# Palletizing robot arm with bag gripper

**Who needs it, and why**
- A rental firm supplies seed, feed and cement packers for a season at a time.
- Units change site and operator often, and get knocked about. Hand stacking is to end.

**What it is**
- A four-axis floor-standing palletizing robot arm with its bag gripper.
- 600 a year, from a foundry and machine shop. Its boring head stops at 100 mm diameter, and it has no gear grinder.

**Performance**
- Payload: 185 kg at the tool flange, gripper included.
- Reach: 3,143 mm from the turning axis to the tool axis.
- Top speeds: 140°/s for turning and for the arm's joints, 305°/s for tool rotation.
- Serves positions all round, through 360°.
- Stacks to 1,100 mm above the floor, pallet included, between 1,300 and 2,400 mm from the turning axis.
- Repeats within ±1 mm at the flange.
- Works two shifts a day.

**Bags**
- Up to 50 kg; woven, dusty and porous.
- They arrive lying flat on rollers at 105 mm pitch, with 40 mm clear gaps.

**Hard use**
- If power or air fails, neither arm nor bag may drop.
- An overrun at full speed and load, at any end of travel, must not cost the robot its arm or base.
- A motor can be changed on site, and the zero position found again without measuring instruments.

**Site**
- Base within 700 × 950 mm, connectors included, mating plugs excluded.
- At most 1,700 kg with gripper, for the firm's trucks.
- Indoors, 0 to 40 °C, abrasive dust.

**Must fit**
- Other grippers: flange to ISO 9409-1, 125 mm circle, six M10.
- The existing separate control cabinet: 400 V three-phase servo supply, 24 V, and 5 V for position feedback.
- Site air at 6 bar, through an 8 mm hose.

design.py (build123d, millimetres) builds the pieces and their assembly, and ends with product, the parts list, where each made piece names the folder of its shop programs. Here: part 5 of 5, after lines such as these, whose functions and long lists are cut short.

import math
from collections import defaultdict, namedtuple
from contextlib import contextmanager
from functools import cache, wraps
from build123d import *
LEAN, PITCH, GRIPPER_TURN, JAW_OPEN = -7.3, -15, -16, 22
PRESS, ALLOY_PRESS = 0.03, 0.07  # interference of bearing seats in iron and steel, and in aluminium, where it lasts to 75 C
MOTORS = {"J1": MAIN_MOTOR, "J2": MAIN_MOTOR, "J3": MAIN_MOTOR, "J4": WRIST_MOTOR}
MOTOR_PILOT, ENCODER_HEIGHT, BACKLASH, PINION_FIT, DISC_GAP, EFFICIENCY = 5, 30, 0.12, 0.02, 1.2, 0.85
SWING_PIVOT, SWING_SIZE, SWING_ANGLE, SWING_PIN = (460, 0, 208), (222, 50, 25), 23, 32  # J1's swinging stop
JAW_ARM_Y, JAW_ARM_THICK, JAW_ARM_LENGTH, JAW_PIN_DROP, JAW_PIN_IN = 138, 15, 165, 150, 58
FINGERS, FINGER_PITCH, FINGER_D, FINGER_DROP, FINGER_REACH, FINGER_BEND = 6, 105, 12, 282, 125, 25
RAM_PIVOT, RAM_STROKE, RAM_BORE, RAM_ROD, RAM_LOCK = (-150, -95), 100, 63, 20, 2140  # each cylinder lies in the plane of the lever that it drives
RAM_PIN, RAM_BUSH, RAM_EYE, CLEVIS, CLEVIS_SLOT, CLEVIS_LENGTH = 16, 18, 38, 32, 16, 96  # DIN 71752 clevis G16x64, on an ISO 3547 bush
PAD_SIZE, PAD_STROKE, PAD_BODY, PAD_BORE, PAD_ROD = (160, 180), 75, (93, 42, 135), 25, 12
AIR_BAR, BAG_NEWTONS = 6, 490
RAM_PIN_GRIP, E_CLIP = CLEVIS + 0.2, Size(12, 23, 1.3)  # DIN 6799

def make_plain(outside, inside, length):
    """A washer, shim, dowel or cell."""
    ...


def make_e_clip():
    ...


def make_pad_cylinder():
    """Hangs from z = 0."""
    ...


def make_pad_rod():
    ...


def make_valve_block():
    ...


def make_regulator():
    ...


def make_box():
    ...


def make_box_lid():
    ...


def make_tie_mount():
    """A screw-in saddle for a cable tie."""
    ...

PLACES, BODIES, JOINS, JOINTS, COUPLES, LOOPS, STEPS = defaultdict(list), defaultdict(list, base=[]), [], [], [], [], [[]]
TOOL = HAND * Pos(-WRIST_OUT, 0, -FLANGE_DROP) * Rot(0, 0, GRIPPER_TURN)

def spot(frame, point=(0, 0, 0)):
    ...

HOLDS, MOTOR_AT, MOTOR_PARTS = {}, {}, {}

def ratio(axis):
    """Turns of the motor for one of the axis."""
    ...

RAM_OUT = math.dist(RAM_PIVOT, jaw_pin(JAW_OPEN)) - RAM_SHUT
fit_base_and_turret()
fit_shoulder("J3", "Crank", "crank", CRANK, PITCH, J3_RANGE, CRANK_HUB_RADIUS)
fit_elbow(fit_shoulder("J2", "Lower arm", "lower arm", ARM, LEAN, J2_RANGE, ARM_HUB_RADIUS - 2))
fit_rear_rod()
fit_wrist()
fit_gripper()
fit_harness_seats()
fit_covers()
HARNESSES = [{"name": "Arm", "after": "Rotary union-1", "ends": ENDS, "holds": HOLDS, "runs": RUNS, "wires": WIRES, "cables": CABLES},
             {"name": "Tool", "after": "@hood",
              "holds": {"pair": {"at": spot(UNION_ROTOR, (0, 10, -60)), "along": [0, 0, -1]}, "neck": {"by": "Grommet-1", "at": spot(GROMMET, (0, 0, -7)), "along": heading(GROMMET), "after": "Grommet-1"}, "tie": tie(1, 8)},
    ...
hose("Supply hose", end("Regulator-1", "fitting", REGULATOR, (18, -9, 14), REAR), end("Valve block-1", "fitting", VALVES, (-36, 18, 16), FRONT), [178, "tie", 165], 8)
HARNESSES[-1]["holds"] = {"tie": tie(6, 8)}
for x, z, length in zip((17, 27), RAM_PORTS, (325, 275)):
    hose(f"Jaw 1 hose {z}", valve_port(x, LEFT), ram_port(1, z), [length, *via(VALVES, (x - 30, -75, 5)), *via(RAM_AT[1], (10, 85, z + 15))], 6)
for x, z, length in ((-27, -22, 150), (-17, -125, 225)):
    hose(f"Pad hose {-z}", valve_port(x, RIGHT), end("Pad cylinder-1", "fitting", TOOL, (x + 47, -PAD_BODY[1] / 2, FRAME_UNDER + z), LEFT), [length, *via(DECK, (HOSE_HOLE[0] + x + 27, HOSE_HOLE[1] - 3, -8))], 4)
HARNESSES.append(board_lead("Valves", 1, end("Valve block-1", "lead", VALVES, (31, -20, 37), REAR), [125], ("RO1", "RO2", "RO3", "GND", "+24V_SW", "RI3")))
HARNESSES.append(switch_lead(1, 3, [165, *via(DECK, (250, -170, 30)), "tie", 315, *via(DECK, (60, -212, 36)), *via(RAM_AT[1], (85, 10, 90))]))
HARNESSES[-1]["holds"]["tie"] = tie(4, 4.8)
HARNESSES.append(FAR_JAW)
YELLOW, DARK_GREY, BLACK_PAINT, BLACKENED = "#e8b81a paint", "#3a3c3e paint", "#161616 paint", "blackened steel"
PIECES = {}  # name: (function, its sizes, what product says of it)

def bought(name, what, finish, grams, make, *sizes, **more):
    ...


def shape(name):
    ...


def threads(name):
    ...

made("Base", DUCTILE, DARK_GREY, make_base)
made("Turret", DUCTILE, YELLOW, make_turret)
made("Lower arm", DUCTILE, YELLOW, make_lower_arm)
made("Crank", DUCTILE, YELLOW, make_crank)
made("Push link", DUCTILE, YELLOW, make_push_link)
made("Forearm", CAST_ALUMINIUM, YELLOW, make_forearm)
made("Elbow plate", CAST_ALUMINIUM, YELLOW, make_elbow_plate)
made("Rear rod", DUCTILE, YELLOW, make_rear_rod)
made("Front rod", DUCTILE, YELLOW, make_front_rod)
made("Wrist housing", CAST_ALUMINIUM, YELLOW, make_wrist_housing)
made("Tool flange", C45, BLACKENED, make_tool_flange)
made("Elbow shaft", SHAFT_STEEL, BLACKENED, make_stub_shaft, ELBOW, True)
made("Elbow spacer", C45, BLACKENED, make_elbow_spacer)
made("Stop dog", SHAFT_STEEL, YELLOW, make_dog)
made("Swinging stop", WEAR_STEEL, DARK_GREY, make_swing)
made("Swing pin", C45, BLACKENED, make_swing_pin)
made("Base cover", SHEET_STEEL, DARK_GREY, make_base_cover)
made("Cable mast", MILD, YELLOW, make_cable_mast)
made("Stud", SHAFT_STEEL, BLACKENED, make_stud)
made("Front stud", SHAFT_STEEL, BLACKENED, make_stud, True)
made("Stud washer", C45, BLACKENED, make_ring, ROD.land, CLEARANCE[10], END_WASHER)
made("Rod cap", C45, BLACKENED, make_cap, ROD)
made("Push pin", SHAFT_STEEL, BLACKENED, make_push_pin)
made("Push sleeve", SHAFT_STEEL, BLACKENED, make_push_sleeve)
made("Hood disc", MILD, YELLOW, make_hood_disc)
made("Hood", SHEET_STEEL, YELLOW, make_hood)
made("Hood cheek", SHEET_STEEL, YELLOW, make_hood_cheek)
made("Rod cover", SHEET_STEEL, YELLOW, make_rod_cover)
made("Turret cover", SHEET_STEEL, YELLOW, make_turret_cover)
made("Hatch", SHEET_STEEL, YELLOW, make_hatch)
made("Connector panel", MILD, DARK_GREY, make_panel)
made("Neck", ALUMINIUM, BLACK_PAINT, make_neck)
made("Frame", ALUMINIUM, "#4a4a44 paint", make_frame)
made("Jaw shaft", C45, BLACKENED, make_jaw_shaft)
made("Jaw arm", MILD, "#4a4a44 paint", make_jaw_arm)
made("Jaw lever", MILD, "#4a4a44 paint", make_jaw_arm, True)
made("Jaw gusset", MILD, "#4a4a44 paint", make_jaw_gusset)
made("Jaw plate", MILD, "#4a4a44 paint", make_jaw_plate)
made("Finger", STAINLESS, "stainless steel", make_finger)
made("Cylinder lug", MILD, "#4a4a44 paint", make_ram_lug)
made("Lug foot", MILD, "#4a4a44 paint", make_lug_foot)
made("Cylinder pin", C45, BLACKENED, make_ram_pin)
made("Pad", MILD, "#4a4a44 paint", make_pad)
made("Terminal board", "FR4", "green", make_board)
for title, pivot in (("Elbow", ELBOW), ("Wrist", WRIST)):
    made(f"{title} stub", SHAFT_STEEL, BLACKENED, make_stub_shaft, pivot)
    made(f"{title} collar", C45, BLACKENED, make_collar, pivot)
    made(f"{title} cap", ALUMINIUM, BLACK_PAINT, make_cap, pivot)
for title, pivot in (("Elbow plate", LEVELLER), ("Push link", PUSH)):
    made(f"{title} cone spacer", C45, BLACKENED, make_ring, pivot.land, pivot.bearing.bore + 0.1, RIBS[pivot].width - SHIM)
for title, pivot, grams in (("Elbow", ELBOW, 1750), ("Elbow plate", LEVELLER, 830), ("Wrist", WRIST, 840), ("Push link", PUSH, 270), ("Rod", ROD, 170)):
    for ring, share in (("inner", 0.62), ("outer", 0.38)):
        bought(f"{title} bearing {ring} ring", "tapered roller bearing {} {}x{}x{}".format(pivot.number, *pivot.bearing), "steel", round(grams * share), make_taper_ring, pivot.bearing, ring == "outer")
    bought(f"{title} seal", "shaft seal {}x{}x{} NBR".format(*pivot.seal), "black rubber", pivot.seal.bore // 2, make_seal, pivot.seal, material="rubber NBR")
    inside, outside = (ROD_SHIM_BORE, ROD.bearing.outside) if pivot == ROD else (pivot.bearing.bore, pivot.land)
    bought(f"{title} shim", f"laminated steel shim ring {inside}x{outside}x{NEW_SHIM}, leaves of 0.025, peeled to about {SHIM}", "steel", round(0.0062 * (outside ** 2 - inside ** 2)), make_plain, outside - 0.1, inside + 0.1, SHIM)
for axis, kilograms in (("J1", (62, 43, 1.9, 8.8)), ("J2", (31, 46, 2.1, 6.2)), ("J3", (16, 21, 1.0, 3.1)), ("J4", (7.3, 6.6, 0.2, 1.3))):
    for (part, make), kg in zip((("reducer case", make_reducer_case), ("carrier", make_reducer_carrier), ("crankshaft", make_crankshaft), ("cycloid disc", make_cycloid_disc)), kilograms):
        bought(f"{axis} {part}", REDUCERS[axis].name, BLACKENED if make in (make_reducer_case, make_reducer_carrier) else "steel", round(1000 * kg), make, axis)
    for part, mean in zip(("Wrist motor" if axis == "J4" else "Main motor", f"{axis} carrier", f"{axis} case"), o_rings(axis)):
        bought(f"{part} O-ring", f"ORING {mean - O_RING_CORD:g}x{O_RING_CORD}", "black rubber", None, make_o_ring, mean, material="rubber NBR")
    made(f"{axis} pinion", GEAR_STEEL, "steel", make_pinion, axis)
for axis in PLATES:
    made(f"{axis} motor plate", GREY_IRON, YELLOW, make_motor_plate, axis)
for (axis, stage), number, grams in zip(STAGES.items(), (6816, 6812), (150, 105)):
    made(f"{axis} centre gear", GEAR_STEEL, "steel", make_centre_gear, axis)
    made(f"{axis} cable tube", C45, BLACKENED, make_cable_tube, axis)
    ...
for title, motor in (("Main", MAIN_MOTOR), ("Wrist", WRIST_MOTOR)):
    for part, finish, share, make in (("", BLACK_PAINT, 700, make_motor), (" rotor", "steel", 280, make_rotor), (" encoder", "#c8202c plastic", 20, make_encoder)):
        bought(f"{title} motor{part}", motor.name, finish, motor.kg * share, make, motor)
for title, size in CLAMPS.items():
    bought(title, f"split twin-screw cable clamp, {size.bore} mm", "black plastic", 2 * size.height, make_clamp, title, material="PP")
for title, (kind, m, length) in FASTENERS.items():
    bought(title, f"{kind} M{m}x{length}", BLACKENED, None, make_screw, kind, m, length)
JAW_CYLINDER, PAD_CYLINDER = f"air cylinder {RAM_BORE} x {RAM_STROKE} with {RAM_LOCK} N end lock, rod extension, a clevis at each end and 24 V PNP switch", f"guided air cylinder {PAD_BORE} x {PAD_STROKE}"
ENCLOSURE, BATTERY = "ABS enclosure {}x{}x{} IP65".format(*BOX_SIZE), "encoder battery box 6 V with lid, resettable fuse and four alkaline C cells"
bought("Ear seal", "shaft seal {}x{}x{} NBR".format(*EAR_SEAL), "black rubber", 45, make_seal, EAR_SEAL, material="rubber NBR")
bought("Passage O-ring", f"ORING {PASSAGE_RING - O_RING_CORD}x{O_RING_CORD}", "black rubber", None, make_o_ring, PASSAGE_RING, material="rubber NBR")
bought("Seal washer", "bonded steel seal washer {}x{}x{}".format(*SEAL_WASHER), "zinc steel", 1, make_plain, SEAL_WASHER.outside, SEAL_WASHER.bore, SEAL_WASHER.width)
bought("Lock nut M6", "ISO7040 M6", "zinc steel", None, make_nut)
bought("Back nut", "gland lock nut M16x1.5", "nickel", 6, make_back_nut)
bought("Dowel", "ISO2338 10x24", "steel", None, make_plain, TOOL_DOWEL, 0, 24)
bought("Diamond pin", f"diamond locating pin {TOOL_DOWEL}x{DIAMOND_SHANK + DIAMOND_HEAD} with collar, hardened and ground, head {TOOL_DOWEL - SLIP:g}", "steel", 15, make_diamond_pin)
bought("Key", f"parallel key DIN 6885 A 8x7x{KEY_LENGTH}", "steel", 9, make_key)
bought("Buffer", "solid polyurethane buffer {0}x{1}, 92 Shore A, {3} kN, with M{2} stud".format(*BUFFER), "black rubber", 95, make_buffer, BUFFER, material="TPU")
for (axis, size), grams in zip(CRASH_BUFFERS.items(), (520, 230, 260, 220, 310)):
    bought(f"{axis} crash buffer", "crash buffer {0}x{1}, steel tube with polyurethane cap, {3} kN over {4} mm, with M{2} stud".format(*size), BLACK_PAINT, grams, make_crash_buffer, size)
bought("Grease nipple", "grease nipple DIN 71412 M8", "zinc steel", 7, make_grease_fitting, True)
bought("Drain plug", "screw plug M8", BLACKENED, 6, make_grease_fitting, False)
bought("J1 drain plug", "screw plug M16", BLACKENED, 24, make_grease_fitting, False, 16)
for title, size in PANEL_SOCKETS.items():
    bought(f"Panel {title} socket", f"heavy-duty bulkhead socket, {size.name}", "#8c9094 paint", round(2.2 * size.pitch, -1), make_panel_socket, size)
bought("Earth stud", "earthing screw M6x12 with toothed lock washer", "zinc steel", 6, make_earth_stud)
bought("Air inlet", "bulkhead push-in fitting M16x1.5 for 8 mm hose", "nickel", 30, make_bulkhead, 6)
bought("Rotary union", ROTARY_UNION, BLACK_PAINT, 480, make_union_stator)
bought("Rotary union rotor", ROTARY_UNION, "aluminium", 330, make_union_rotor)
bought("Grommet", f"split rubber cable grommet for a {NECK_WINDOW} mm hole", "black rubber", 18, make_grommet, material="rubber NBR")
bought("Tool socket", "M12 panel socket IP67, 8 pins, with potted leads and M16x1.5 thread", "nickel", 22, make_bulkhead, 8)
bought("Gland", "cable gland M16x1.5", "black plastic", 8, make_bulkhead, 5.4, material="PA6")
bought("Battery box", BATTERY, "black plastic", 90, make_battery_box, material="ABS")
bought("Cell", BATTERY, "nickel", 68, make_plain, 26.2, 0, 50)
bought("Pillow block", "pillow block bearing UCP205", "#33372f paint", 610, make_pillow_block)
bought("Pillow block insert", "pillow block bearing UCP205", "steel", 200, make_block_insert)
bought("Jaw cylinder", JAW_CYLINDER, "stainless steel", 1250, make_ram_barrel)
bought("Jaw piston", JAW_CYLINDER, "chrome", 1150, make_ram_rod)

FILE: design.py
bought("Cylinder bush", f"PTFE-lined steel bush {RAM_PIN}x{RAM_BUSH}x{JAW_ARM_THICK}", "zinc steel", 6, make_plain, RAM_BUSH + PRESS, RAM_PIN, JAW_ARM_THICK)
bought("E-clip", f"DIN6799 {E_CLIP.bore}", BLACKENED, None, make_e_clip)
bought("Pad cylinder", PAD_CYLINDER, "aluminium", 1100, make_pad_cylinder)
bought("Pad piston", PAD_CYLINDER, "chrome", 700, make_pad_rod)
bought("Valve block", "valve manifold with inlet check valve, PNP pressure switch and three 5/2 spring-return solenoid valves 24 V 1 W", "aluminium", 520, make_valve_block)
bought("Regulator", "air regulator with 50 mm gauge, 10 bar", "#d8d8d0 plastic", 210, make_regulator)
bought("Box", ENCLOSURE, "#b8b6a8 plastic", 380, make_box, material="ABS")
bought("Box lid", ENCLOSURE, "#b8b6a8 plastic", 200, make_box_lid, material="ABS")
bought("Tie mount", "screw-in cable tie mount M5", "black plastic", 2, make_tie_mount, material="PA6")


def drive(axis, speed):
    """The arm and 185 kg of gripper and load ask at most 5,650 N m of J2 and 2,920 of J3, as the parallelograms lead the other moments into the turret.
    Rated is what the motor holds at rest without end, and speed the axis' top speed; the controller plans each move within the motor's curve."""
    motor, gain = MOTORS[axis], ratio(axis) * EFFICIENCY
    return {"joint": axis, "by": MOTOR_PARTS[axis][:2], "rated": round(motor.torque * gain, -1), "peak": round(motor.peak * gain - 50, -2), "speed": speed, "brake": True}


def air_drive(joint, by, bore, rod):
    """Rated as it pulls, peak as it pushes."""
    force = lambda squares: math.floor(AIR_BAR / 10 * math.pi / 4 * squares)
    return {"joint": joint, "by": by, "rated": force(bore ** 2 - rod ** 2), "peak": force(bore ** 2), "speed": 200}


def pose(seconds, j1, lean, pitch, j4, jaws, pad):
    return {"move": {"J1": j1, "J2": lean - LEAN, "J3": pitch - PITCH, "J4": j4, "jaw piston 1": jaws, "jaw piston 2": jaws, "pad": pad}, "seconds": seconds}


if __name__ == "__main__":
    assembly = Compound(children=[
        *[place * shape("Base") for place in PLACES["Base"]],  # Base
        *[place * shape("J1 carrier") for place in PLACES["J1 carrier"]],  # J1 carrier
        *[place * shape("J1 reducer case") for place in PLACES["J1 reducer case"]],  # J1 reducer case
        *[place * shape("J1 crankshaft") for place in PLACES["J1 crankshaft"]],  # J1 crankshaft
        *[place * shape("J1 cycloid disc") for place in PLACES["J1 cycloid disc"]],  # J1 cycloid disc
        *[place * shape("J1 case O-ring") for place in PLACES["J1 case O-ring"]],  # J1 case O-ring
        *[place * shape("Passage O-ring") for place in PLACES["Passage O-ring"]],  # Passage O-ring
        *[place * shape("J1 cable tube") for place in PLACES["J1 cable tube"]],  # J1 cable tube
        *[place * shape("J1 carrier O-ring") for place in PLACES["J1 carrier O-ring"]],  # J1 carrier O-ring
        *[place * shape("Screw M16x60") for place in PLACES["Screw M16x60"]],  # Screw M16x60
        *[place * shape("J1 drain plug") for place in PLACES["J1 drain plug"]],  # J1 drain plug
        *[place * shape("Swinging stop") for place in PLACES["Swinging stop"]],  # Swinging stop
        *[place * shape("Swing pin") for place in PLACES["Swing pin"]],  # Swing pin
        *[place * shape("J1 crash buffer") for place in PLACES["J1 crash buffer"]],  # J1 crash buffer
        *[place * shape("J1 centre gear") for place in PLACES["J1 centre gear"]],  # J1 centre gear
        *[place * shape("J1 gear bearing inner ring") for place in PLACES["J1 gear bearing inner ring"]],  # J1 gear bearing inner ring
        *[place * shape("J1 gear bearing outer ring") for place in PLACES["J1 gear bearing outer ring"]],  # J1 gear bearing outer ring
        *[place * shape("J1 tube circlip") for place in PLACES["J1 tube circlip"]],  # J1 tube circlip
        *[place * shape("J1 gear circlip") for place in PLACES["J1 gear circlip"]],  # J1 gear circlip
        *[place * shape("Turret") for place in PLACES["Turret"]],  # Turret
        *[place * shape("Stop dog") for place in PLACES["Stop dog"]],  # Stop dog
        *[place * shape("Screw M12x30") for place in PLACES["Screw M12x30"]],  # Screw M12x30
        *[place * shape("Screw M12x50") for place in PLACES["Screw M12x50"]],  # Screw M12x50
        *[place * shape("Seal washer") for place in PLACES["Seal washer"]],  # Seal washer
        *[place * shape("J1 tube seal") for place in PLACES["J1 tube seal"]],  # J1 tube seal
        *[place * shape("Grease nipple") for place in PLACES["Grease nipple"]],  # Grease nipple
        *[place * shape("Cable mast") for place in PLACES["Cable mast"]],  # Cable mast
        *[place * shape("Screw M8x20") for place in PLACES["Screw M8x20"]],  # Screw M8x20
        *[place * shape("Main motor") for place in PLACES["Main motor"]],  # Main motor
        *[place * shape("Main motor rotor") for place in PLACES["Main motor rotor"]],  # Main motor rotor
        *[place * shape("Main motor encoder") for place in PLACES["Main motor encoder"]],  # Main motor encoder
        *[place * shape("Main motor O-ring") for place in PLACES["Main motor O-ring"]],  # Main motor O-ring
        *[place * shape("J1 pinion") for place in PLACES["J1 pinion"]],  # J1 pinion
        *[place * shape("J1 pinion washer") for place in PLACES["J1 pinion washer"]],  # J1 pinion washer
        *[place * shape("Screw M8x45") for place in PLACES["Screw M8x45"]],  # Screw M8x45
        *[place * shape("Screw M12x35") for place in PLACES["Screw M12x35"]],  # Screw M12x35
        *[place * shape("J2 front crash buffer") for place in PLACES["J2 front crash buffer"]],  # J2 front crash buffer
        *[place * shape("Crank") for place in PLACES["Crank"]],  # Crank
        *[place * shape("Drain plug") for place in PLACES["Drain plug"]],  # Drain plug
        *[place * shape("Push link") for place in PLACES["Push link"]],  # Push link
        *[place * shape("Push link bearing inner ring") for place in PLACES["Push link bearing inner ring"]],  # Push link bearing inner ring
        *[place * shape("Push link bearing outer ring") for place in PLACES["Push link bearing outer ring"]],  # Push link bearing outer ring
        *[place * shape("Push link seal") for place in PLACES["Push link seal"]],  # Push link seal
        *[place * shape("Push link cone spacer") for place in PLACES["Push link cone spacer"]],  # Push link cone spacer
        *[place * shape("Push link shim") for place in PLACES["Push link shim"]],  # Push link shim
        *[place * shape("Push pin") for place in PLACES["Push pin"]],  # Push pin
        *[place * shape("Push sleeve") for place in PLACES["Push sleeve"]],  # Push sleeve
        *[place * shape("J3 carrier") for place in PLACES["J3 carrier"]],  # J3 carrier
        *[place * shape("J3 reducer case") for place in PLACES["J3 reducer case"]],  # J3 reducer case
        *[place * shape("J3 crankshaft") for place in PLACES["J3 crankshaft"]],  # J3 crankshaft
        *[place * shape("J3 cycloid disc") for place in PLACES["J3 cycloid disc"]],  # J3 cycloid disc
        *[place * shape("J3 carrier O-ring") for place in PLACES["J3 carrier O-ring"]],  # J3 carrier O-ring
        *[place * shape("J3 case O-ring") for place in PLACES["J3 case O-ring"]],  # J3 case O-ring
        *[place * shape("J3 motor plate") for place in PLACES["J3 motor plate"]],  # J3 motor plate
        *[place * shape("J3 pinion") for place in PLACES["J3 pinion"]],  # J3 pinion
        *[place * shape("Screw M8x100") for place in PLACES["Screw M8x100"]],  # Screw M8x100
        *[place * shape("Lower arm") for place in PLACES["Lower arm"]],  # Lower arm
        *[place * shape("J2 carrier") for place in PLACES["J2 carrier"]],  # J2 carrier
        *[place * shape("J2 reducer case") for place in PLACES["J2 reducer case"]],  # J2 reducer case
        *[place * shape("J2 crankshaft") for place in PLACES["J2 crankshaft"]],  # J2 crankshaft
        *[place * shape("J2 cycloid disc") for place in PLACES["J2 cycloid disc"]],  # J2 cycloid disc
        *[place * shape("J2 carrier O-ring") for place in PLACES["J2 carrier O-ring"]],  # J2 carrier O-ring
        *[place * shape("J2 case O-ring") for place in PLACES["J2 case O-ring"]],  # J2 case O-ring
        *[place * shape("Screw M12x55") for place in PLACES["Screw M12x55"]],  # Screw M12x55
        *[place * shape("J2 motor plate") for place in PLACES["J2 motor plate"]],  # J2 motor plate
        *[place * shape("Screw M16x45") for place in PLACES["Screw M16x45"]],  # Screw M16x45
        *[place * shape("J2 pinion") for place in PLACES["J2 pinion"]],  # J2 pinion
        *[place * shape("Screw M8x120") for place in PLACES["Screw M8x120"]],  # Screw M8x120
        *[place * shape("Forearm") for place in PLACES["Forearm"]],  # Forearm
        *[place * shape("Elbow collar") for place in PLACES["Elbow collar"]],  # Elbow collar
        *[place * shape("Elbow seal") for place in PLACES["Elbow seal"]],  # Elbow seal
        *[place * shape("Elbow shim") for place in PLACES["Elbow shim"]],  # Elbow shim
        *[place * shape("Elbow bearing inner ring") for place in PLACES["Elbow bearing inner ring"]],  # Elbow bearing inner ring
        *[place * shape("Elbow bearing outer ring") for place in PLACES["Elbow bearing outer ring"]],  # Elbow bearing outer ring
        *[place * shape("Elbow stub") for place in PLACES["Elbow stub"]],  # Elbow stub
        *[place * shape("Screw M10x90") for place in PLACES["Screw M10x90"]],  # Screw M10x90
        *[place * shape("Elbow cap") for place in PLACES["Elbow cap"]],  # Elbow cap
        *[place * shape("Countersunk screw M5x16") for place in PLACES["Countersunk screw M5x16"]],  # Countersunk screw M5x16
        *[place * shape("Ear seal") for place in PLACES["Ear seal"]],  # Ear seal
        *[place * shape("Elbow spacer") for place in PLACES["Elbow spacer"]],  # Elbow spacer
        *[place * shape("Elbow plate") for place in PLACES["Elbow plate"]],  # Elbow plate
        *[place * shape("Elbow plate bearing inner ring") for place in PLACES["Elbow plate bearing inner ring"]],  # Elbow plate bearing inner ring
        *[place * shape("Elbow plate bearing outer ring") for place in PLACES["Elbow plate bearing outer ring"]],  # Elbow plate bearing outer ring
        *[place * shape("Elbow plate seal") for place in PLACES["Elbow plate seal"]],  # Elbow plate seal
        *[place * shape("Elbow plate cone spacer") for place in PLACES["Elbow plate cone spacer"]],  # Elbow plate cone spacer
        *[place * shape("Elbow plate shim") for place in PLACES["Elbow plate shim"]],  # Elbow plate shim
        *[place * shape("Elbow shaft") for place in PLACES["Elbow shaft"]],  # Elbow shaft
        *[place * shape("Screw M10x170") for place in PLACES["Screw M10x170"]],  # Screw M10x170
        *[place * shape("Stud") for place in PLACES["Stud"]],  # Stud
        *[place * shape("Rear rod") for place in PLACES["Rear rod"]],  # Rear rod
        *[place * shape("Rod seal") for place in PLACES["Rod seal"]],  # Rod seal
        *[place * shape("Rod bearing inner ring") for place in PLACES["Rod bearing inner ring"]],  # Rod bearing inner ring
        *[place * shape("Rod bearing outer ring") for place in PLACES["Rod bearing outer ring"]],  # Rod bearing outer ring
        *[place * shape("Stud washer") for place in PLACES["Stud washer"]],  # Stud washer
        *[place * shape("Screw M10x25") for place in PLACES["Screw M10x25"]],  # Screw M10x25
        *[place * shape("Rod shim") for place in PLACES["Rod shim"]],  # Rod shim
        *[place * shape("Rod cap") for place in PLACES["Rod cap"]],  # Rod cap
        *[place * shape("Wrist housing") for place in PLACES["Wrist housing"]],  # Wrist housing
        *[place * shape("Wrist collar") for place in PLACES["Wrist collar"]],  # Wrist collar
        *[place * shape("Wrist seal") for place in PLACES["Wrist seal"]],  # Wrist seal
        *[place * shape("Wrist shim") for place in PLACES["Wrist shim"]],  # Wrist shim
        *[place * shape("Wrist bearing inner ring") for place in PLACES["Wrist bearing inner ring"]],  # Wrist bearing inner ring
        *[place * shape("Wrist bearing outer ring") for place in PLACES["Wrist bearing outer ring"]],  # Wrist bearing outer ring
        *[place * shape("Wrist stub") for place in PLACES["Wrist stub"]],  # Wrist stub
        *[place * shape("Screw M10x80") for place in PLACES["Screw M10x80"]],  # Screw M10x80
        *[place * shape("Wrist cap") for place in PLACES["Wrist cap"]],  # Wrist cap
        *[place * shape("J4 carrier") for place in PLACES["J4 carrier"]],  # J4 carrier
        *[place * shape("J4 reducer case") for place in PLACES["J4 reducer case"]],  # J4 reducer case
        *[place * shape("J4 crankshaft") for place in PLACES["J4 crankshaft"]],  # J4 crankshaft
        *[place * shape("J4 cycloid disc") for place in PLACES["J4 cycloid disc"]],  # J4 cycloid disc
        *[place * shape("J4 case O-ring") for place in PLACES["J4 case O-ring"]],  # J4 case O-ring
        *[place * shape("J4 cable tube") for place in PLACES["J4 cable tube"]],  # J4 cable tube
        *[place * shape("J4 carrier O-ring") for place in PLACES["J4 carrier O-ring"]],  # J4 carrier O-ring
        *[place * shape("J4 centre gear") for place in PLACES["J4 centre gear"]],  # J4 centre gear
        *[place * shape("J4 gear bearing inner ring") for place in PLACES["J4 gear bearing inner ring"]],  # J4 gear bearing inner ring
        *[place * shape("J4 gear bearing outer ring") for place in PLACES["J4 gear bearing outer ring"]],  # J4 gear bearing outer ring
        *[place * shape("J4 tube circlip") for place in PLACES["J4 tube circlip"]],  # J4 tube circlip
        *[place * shape("J4 gear circlip") for place in PLACES["J4 gear circlip"]],  # J4 gear circlip
        *[place * shape("Screw M8x65") for place in PLACES["Screw M8x65"]],  # Screw M8x65
        *[place * shape("J4 tube seal") for place in PLACES["J4 tube seal"]],  # J4 tube seal
        *[place * shape("Tool flange") for place in PLACES["Tool flange"]],  # Tool flange
        *[place * shape("Wrist motor") for place in PLACES["Wrist motor"]],  # Wrist motor
        *[place * shape("Wrist motor rotor") for place in PLACES["Wrist motor rotor"]],  # Wrist motor rotor
        *[place * shape("Wrist motor encoder") for place in PLACES["Wrist motor encoder"]],  # Wrist motor encoder
        *[place * shape("Wrist motor O-ring") for place in PLACES["Wrist motor O-ring"]],  # Wrist motor O-ring
        *[place * shape("J4 pinion") for place in PLACES["J4 pinion"]],  # J4 pinion
        *[place * shape("J4 pinion washer") for place in PLACES["J4 pinion washer"]],  # J4 pinion washer
        *[place * shape("Screw M6x25") for place in PLACES["Screw M6x25"]],  # Screw M6x25
        *[place * shape("Screw M8x30") for place in PLACES["Screw M8x30"]],  # Screw M8x30
        *[place * shape("Front rod") for place in PLACES["Front rod"]],  # Front rod
        *[place * shape("Front stud") for place in PLACES["Front stud"]],  # Front stud
        *[place * shape("Neck") for place in PLACES["Neck"]],  # Neck
        *[place * shape("Diamond pin") for place in PLACES["Diamond pin"]],  # Diamond pin
        *[place * shape("Dowel") for place in PLACES["Dowel"]],  # Dowel
        *[place * shape("Screw M10x30") for place in PLACES["Screw M10x30"]],  # Screw M10x30
        *[place * shape("Frame") for place in PLACES["Frame"]],  # Frame
        *[place * shape("Pad cylinder") for place in PLACES["Pad cylinder"]],  # Pad cylinder
        *[place * shape("Pad piston") for place in PLACES["Pad piston"]],  # Pad piston
        *[place * shape("Screw M8x25") for place in PLACES["Screw M8x25"]],  # Screw M8x25
        *[place * shape("Tie mount") for place in PLACES["Tie mount"]],  # Tie mount
        *[place * shape("Valve block") for place in PLACES["Valve block"]],  # Valve block
        *[place * shape("Screw M5x16") for place in PLACES["Screw M5x16"]],  # Screw M5x16
        *[place * shape("Box") for place in PLACES["Box"]],  # Box
        *[place * shape("Tool socket") for place in PLACES["Tool socket"]],  # Tool socket
        *[place * shape("Gland") for place in PLACES["Gland"]],  # Gland
        *[place * shape("Back nut") for place in PLACES["Back nut"]],  # Back nut
        *[place * shape("Terminal board") for place in PLACES["Terminal board"]],  # Terminal board
        *[place * shape("Screw M3x8") for place in PLACES["Screw M3x8"]],  # Screw M3x8
        *[place * shape("Jaw plate") for place in PLACES["Jaw plate"]],  # Jaw plate
        *[place * shape("Jaw gusset") for place in PLACES["Jaw gusset"]],  # Jaw gusset
        *[place * shape("Jaw lever") for place in PLACES["Jaw lever"]],  # Jaw lever
        *[place * shape("Jaw arm") for place in PLACES["Jaw arm"]],  # Jaw arm
        *[place * shape("Finger") for place in PLACES["Finger"]],  # Finger
        *[place * shape("Jaw shaft") for place in PLACES["Jaw shaft"]],  # Jaw shaft
        *[place * shape("Key") for place in PLACES["Key"]],  # Key
        *[place * shape("Set screw M6x16") for place in PLACES["Set screw M6x16"]],  # Set screw M6x16
        *[place * shape("Pillow block") for place in PLACES["Pillow block"]],  # Pillow block
        *[place * shape("Pillow block insert") for place in PLACES["Pillow block insert"]],  # Pillow block insert
        *[place * shape("Set screw M6x6") for place in PLACES["Set screw M6x6"]],  # Set screw M6x6
        *[place * shape("Cylinder bush") for place in PLACES["Cylinder bush"]],  # Cylinder bush
        *[place * shape("Jaw cylinder") for place in PLACES["Jaw cylinder"]],  # Jaw cylinder
        *[place * shape("Jaw piston") for place in PLACES["Jaw piston"]],  # Jaw piston
        *[place * shape("Cylinder pin") for place in PLACES["Cylinder pin"]],  # Cylinder pin
        *[place * shape("E-clip") for place in PLACES["E-clip"]],  # E-clip
        *[place * shape("Lug foot") for place in PLACES["Lug foot"]],  # Lug foot
        *[place * shape("Cylinder lug") for place in PLACES["Cylinder lug"]],  # Cylinder lug
        *[place * shape("Regulator") for place in PLACES["Regulator"]],  # Regulator
        *[place * shape("Pad") for place in PLACES["Pad"]],  # Pad
        *[place * shape("Button screw M8x16") for place in PLACES["Button screw M8x16"]],  # Button screw M8x16
        *[place * shape("J2 crash buffer") for place in PLACES["J2 crash buffer"]],  # J2 crash buffer
        *[place * shape("J3 front crash buffer") for place in PLACES["J3 front crash buffer"]],  # J3 front crash buffer
        *[place * shape("J3 rear crash buffer") for place in PLACES["J3 rear crash buffer"]],  # J3 rear crash buffer
        *[place * shape("Buffer") for place in PLACES["Buffer"]],  # Buffer
        *[place * shape("Hood disc") for place in PLACES["Hood disc"]],  # Hood disc
        *[place * shape("Hood cheek") for place in PLACES["Hood cheek"]],  # Hood cheek
        *[place * shape("Hood") for place in PLACES["Hood"]],  # Hood
        *[place * shape("Screw M6x20") for place in PLACES["Screw M6x20"]],  # Screw M6x20
        *[place * shape("Rotary union") for place in PLACES["Rotary union"]],  # Rotary union
        *[place * shape("Rotary union rotor") for place in PLACES["Rotary union rotor"]],  # Rotary union rotor
        *[place * shape("Screw M5x12") for place in PLACES["Screw M5x12"]],  # Screw M5x12
        *[place * shape("Wrist clamp") for place in PLACES["Wrist clamp"]],  # Wrist clamp
        *[place * shape("Screw M6x45") for place in PLACES["Screw M6x45"]],  # Screw M6x45
        *[place * shape("Small clamp") for place in PLACES["Small clamp"]],  # Small clamp
        *[place * shape("Medium clamp") for place in PLACES["Medium clamp"]],  # Medium clamp
        *[place * shape("Screw M6x50") for place in PLACES["Screw M6x50"]],  # Screw M6x50
        *[place * shape("Cheek clamp") for place in PLACES["Cheek clamp"]],  # Cheek clamp
        *[place * shape("Large clamp") for place in PLACES["Large clamp"]],  # Large clamp
        *[place * shape("Screw M6x55") for place in PLACES["Screw M6x55"]],  # Screw M6x55
        *[place * shape("Lock nut M6") for place in PLACES["Lock nut M6"]],  # Lock nut M6
        *[place * shape("Conduit clamp") for place in PLACES["Conduit clamp"]],  # Conduit clamp
        *[place * shape("Rod cover") for place in PLACES["Rod cover"]],  # Rod cover
        *[place * shape("Screw M6x12") for place in PLACES["Screw M6x12"]],  # Screw M6x12
        *[place * shape("Turret cover") for place in PLACES["Turret cover"]],  # Turret cover
        *[place * shape("Connector panel") for place in PLACES["Connector panel"]],  # Connector panel
        *[place * shape("Panel power socket") for place in PLACES["Panel power socket"]],  # Panel power socket
        *[place * shape("Screw M4x8") for place in PLACES["Screw M4x8"]],  # Screw M4x8
        *[place * shape("Panel signal socket") for place in PLACES["Panel signal socket"]],  # Panel signal socket
        *[place * shape("Air inlet") for place in PLACES["Air inlet"]],  # Air inlet
        *[place * shape("Earth stud") for place in PLACES["Earth stud"]],  # Earth stud
        *[place * shape("Battery box") for place in PLACES["Battery box"]],  # Battery box
        *[place * shape("Cell") for place in PLACES["Cell"]],  # Cell
        *[place * shape("Base cover") for place in PLACES["Base cover"]],  # Base cover
        *[place * shape("Grommet") for place in PLACES["Grommet"]],  # Grommet
        *[place * shape("Hatch") for place in PLACES["Hatch"]],  # Hatch
        *[place * shape("Box lid") for place in PLACES["Box lid"]],  # Box lid
        *[place * shape("Screw M4x16") for place in PLACES["Screw M4x16"]],  # Screw M4x16
    ])

    product = {
        "name": "Four-axis palletizing robot, 185 kg, with bag gripper",
        "yearly": 600,
        "pieces": {name: {**entry, **({"threads": threads(name)} if threads(name) else {})} for name, (_, _, entry) in PIECES.items()},
        "bodies": dict(BODIES),
        "joins": JOINS,
        "joints": JOINTS,
        "loops": LOOPS,
        "couples": COUPLES,
        "stops": [{"joint": f"jaw piston {k}", "at": at, "between": [f"Jaw piston-{k}", f"Jaw cylinder-{k}"]} for k in (1, 2) for at in (-RAM_OUT, RAM_STROKE - RAM_OUT)]
                 + [{"joint": "pad", "at": at, "between": ["Pad piston-1", "Pad cylinder-1"]} for at in (0, PAD_STROKE)]
                 + [{"joint": "J1 stop", "at": at, "between": ["Swinging stop-1", f"J1 crash buffer-{k}"]} for k, at in enumerate((-SWING_ANGLE, SWING_ANGLE), 1)],
        "followers": [{"joint": "J1 stop", "between": ["Swinging stop-1", "Stop dog-1"], "pushed": True}],
        "drives": [drive("J1", 140), drive("J2", 140), drive("J3", 140), drive("J4", 305),
                   *[air_drive(f"jaw piston {k}", [f"Jaw cylinder-{k}", f"Jaw piston-{k}"], RAM_BORE, RAM_ROD) for k in (1, 2)],
                   air_drive("pad", ["Pad cylinder-1", "Pad piston-1"], PAD_BORE, PAD_ROD)],
        "tools": [{"on": "Tool flange-1", "at": spot(TOOL), "payload_kg": 185}],
        "carries": [{"on": [f"Finger-{k + 1}" for k in range(2 * FINGERS)], "newtons": BAG_NEWTONS}],
        "harnesses": HARNESSES,
        "order": STEPS[0],
        "show": [pose(1.2, 90, 15, -25, 90, 14, 0), pose(0.7, 90, 38, -42, 90, 14, 0), pose(0.5, 90, 38, -42, 90, -RAM_OUT, 50), pose(0.7, 90, 5, -10, 90, -RAM_OUT, 50),
                 pose(1.2, -15, 12, -10, -90, -RAM_OUT, 50), pose(0.6, -15, 25, -25, -90, -RAM_OUT, 50), pose(0.5, -15, 25, -25, -90, 32, 0), pose(0.9, 0, LEAN, PITCH, 0, 0, 0)],
        "stands": False,
        "mounted": ["Base-1"],
        "spec": {"grams": 1370000, "volts": 400},
    }
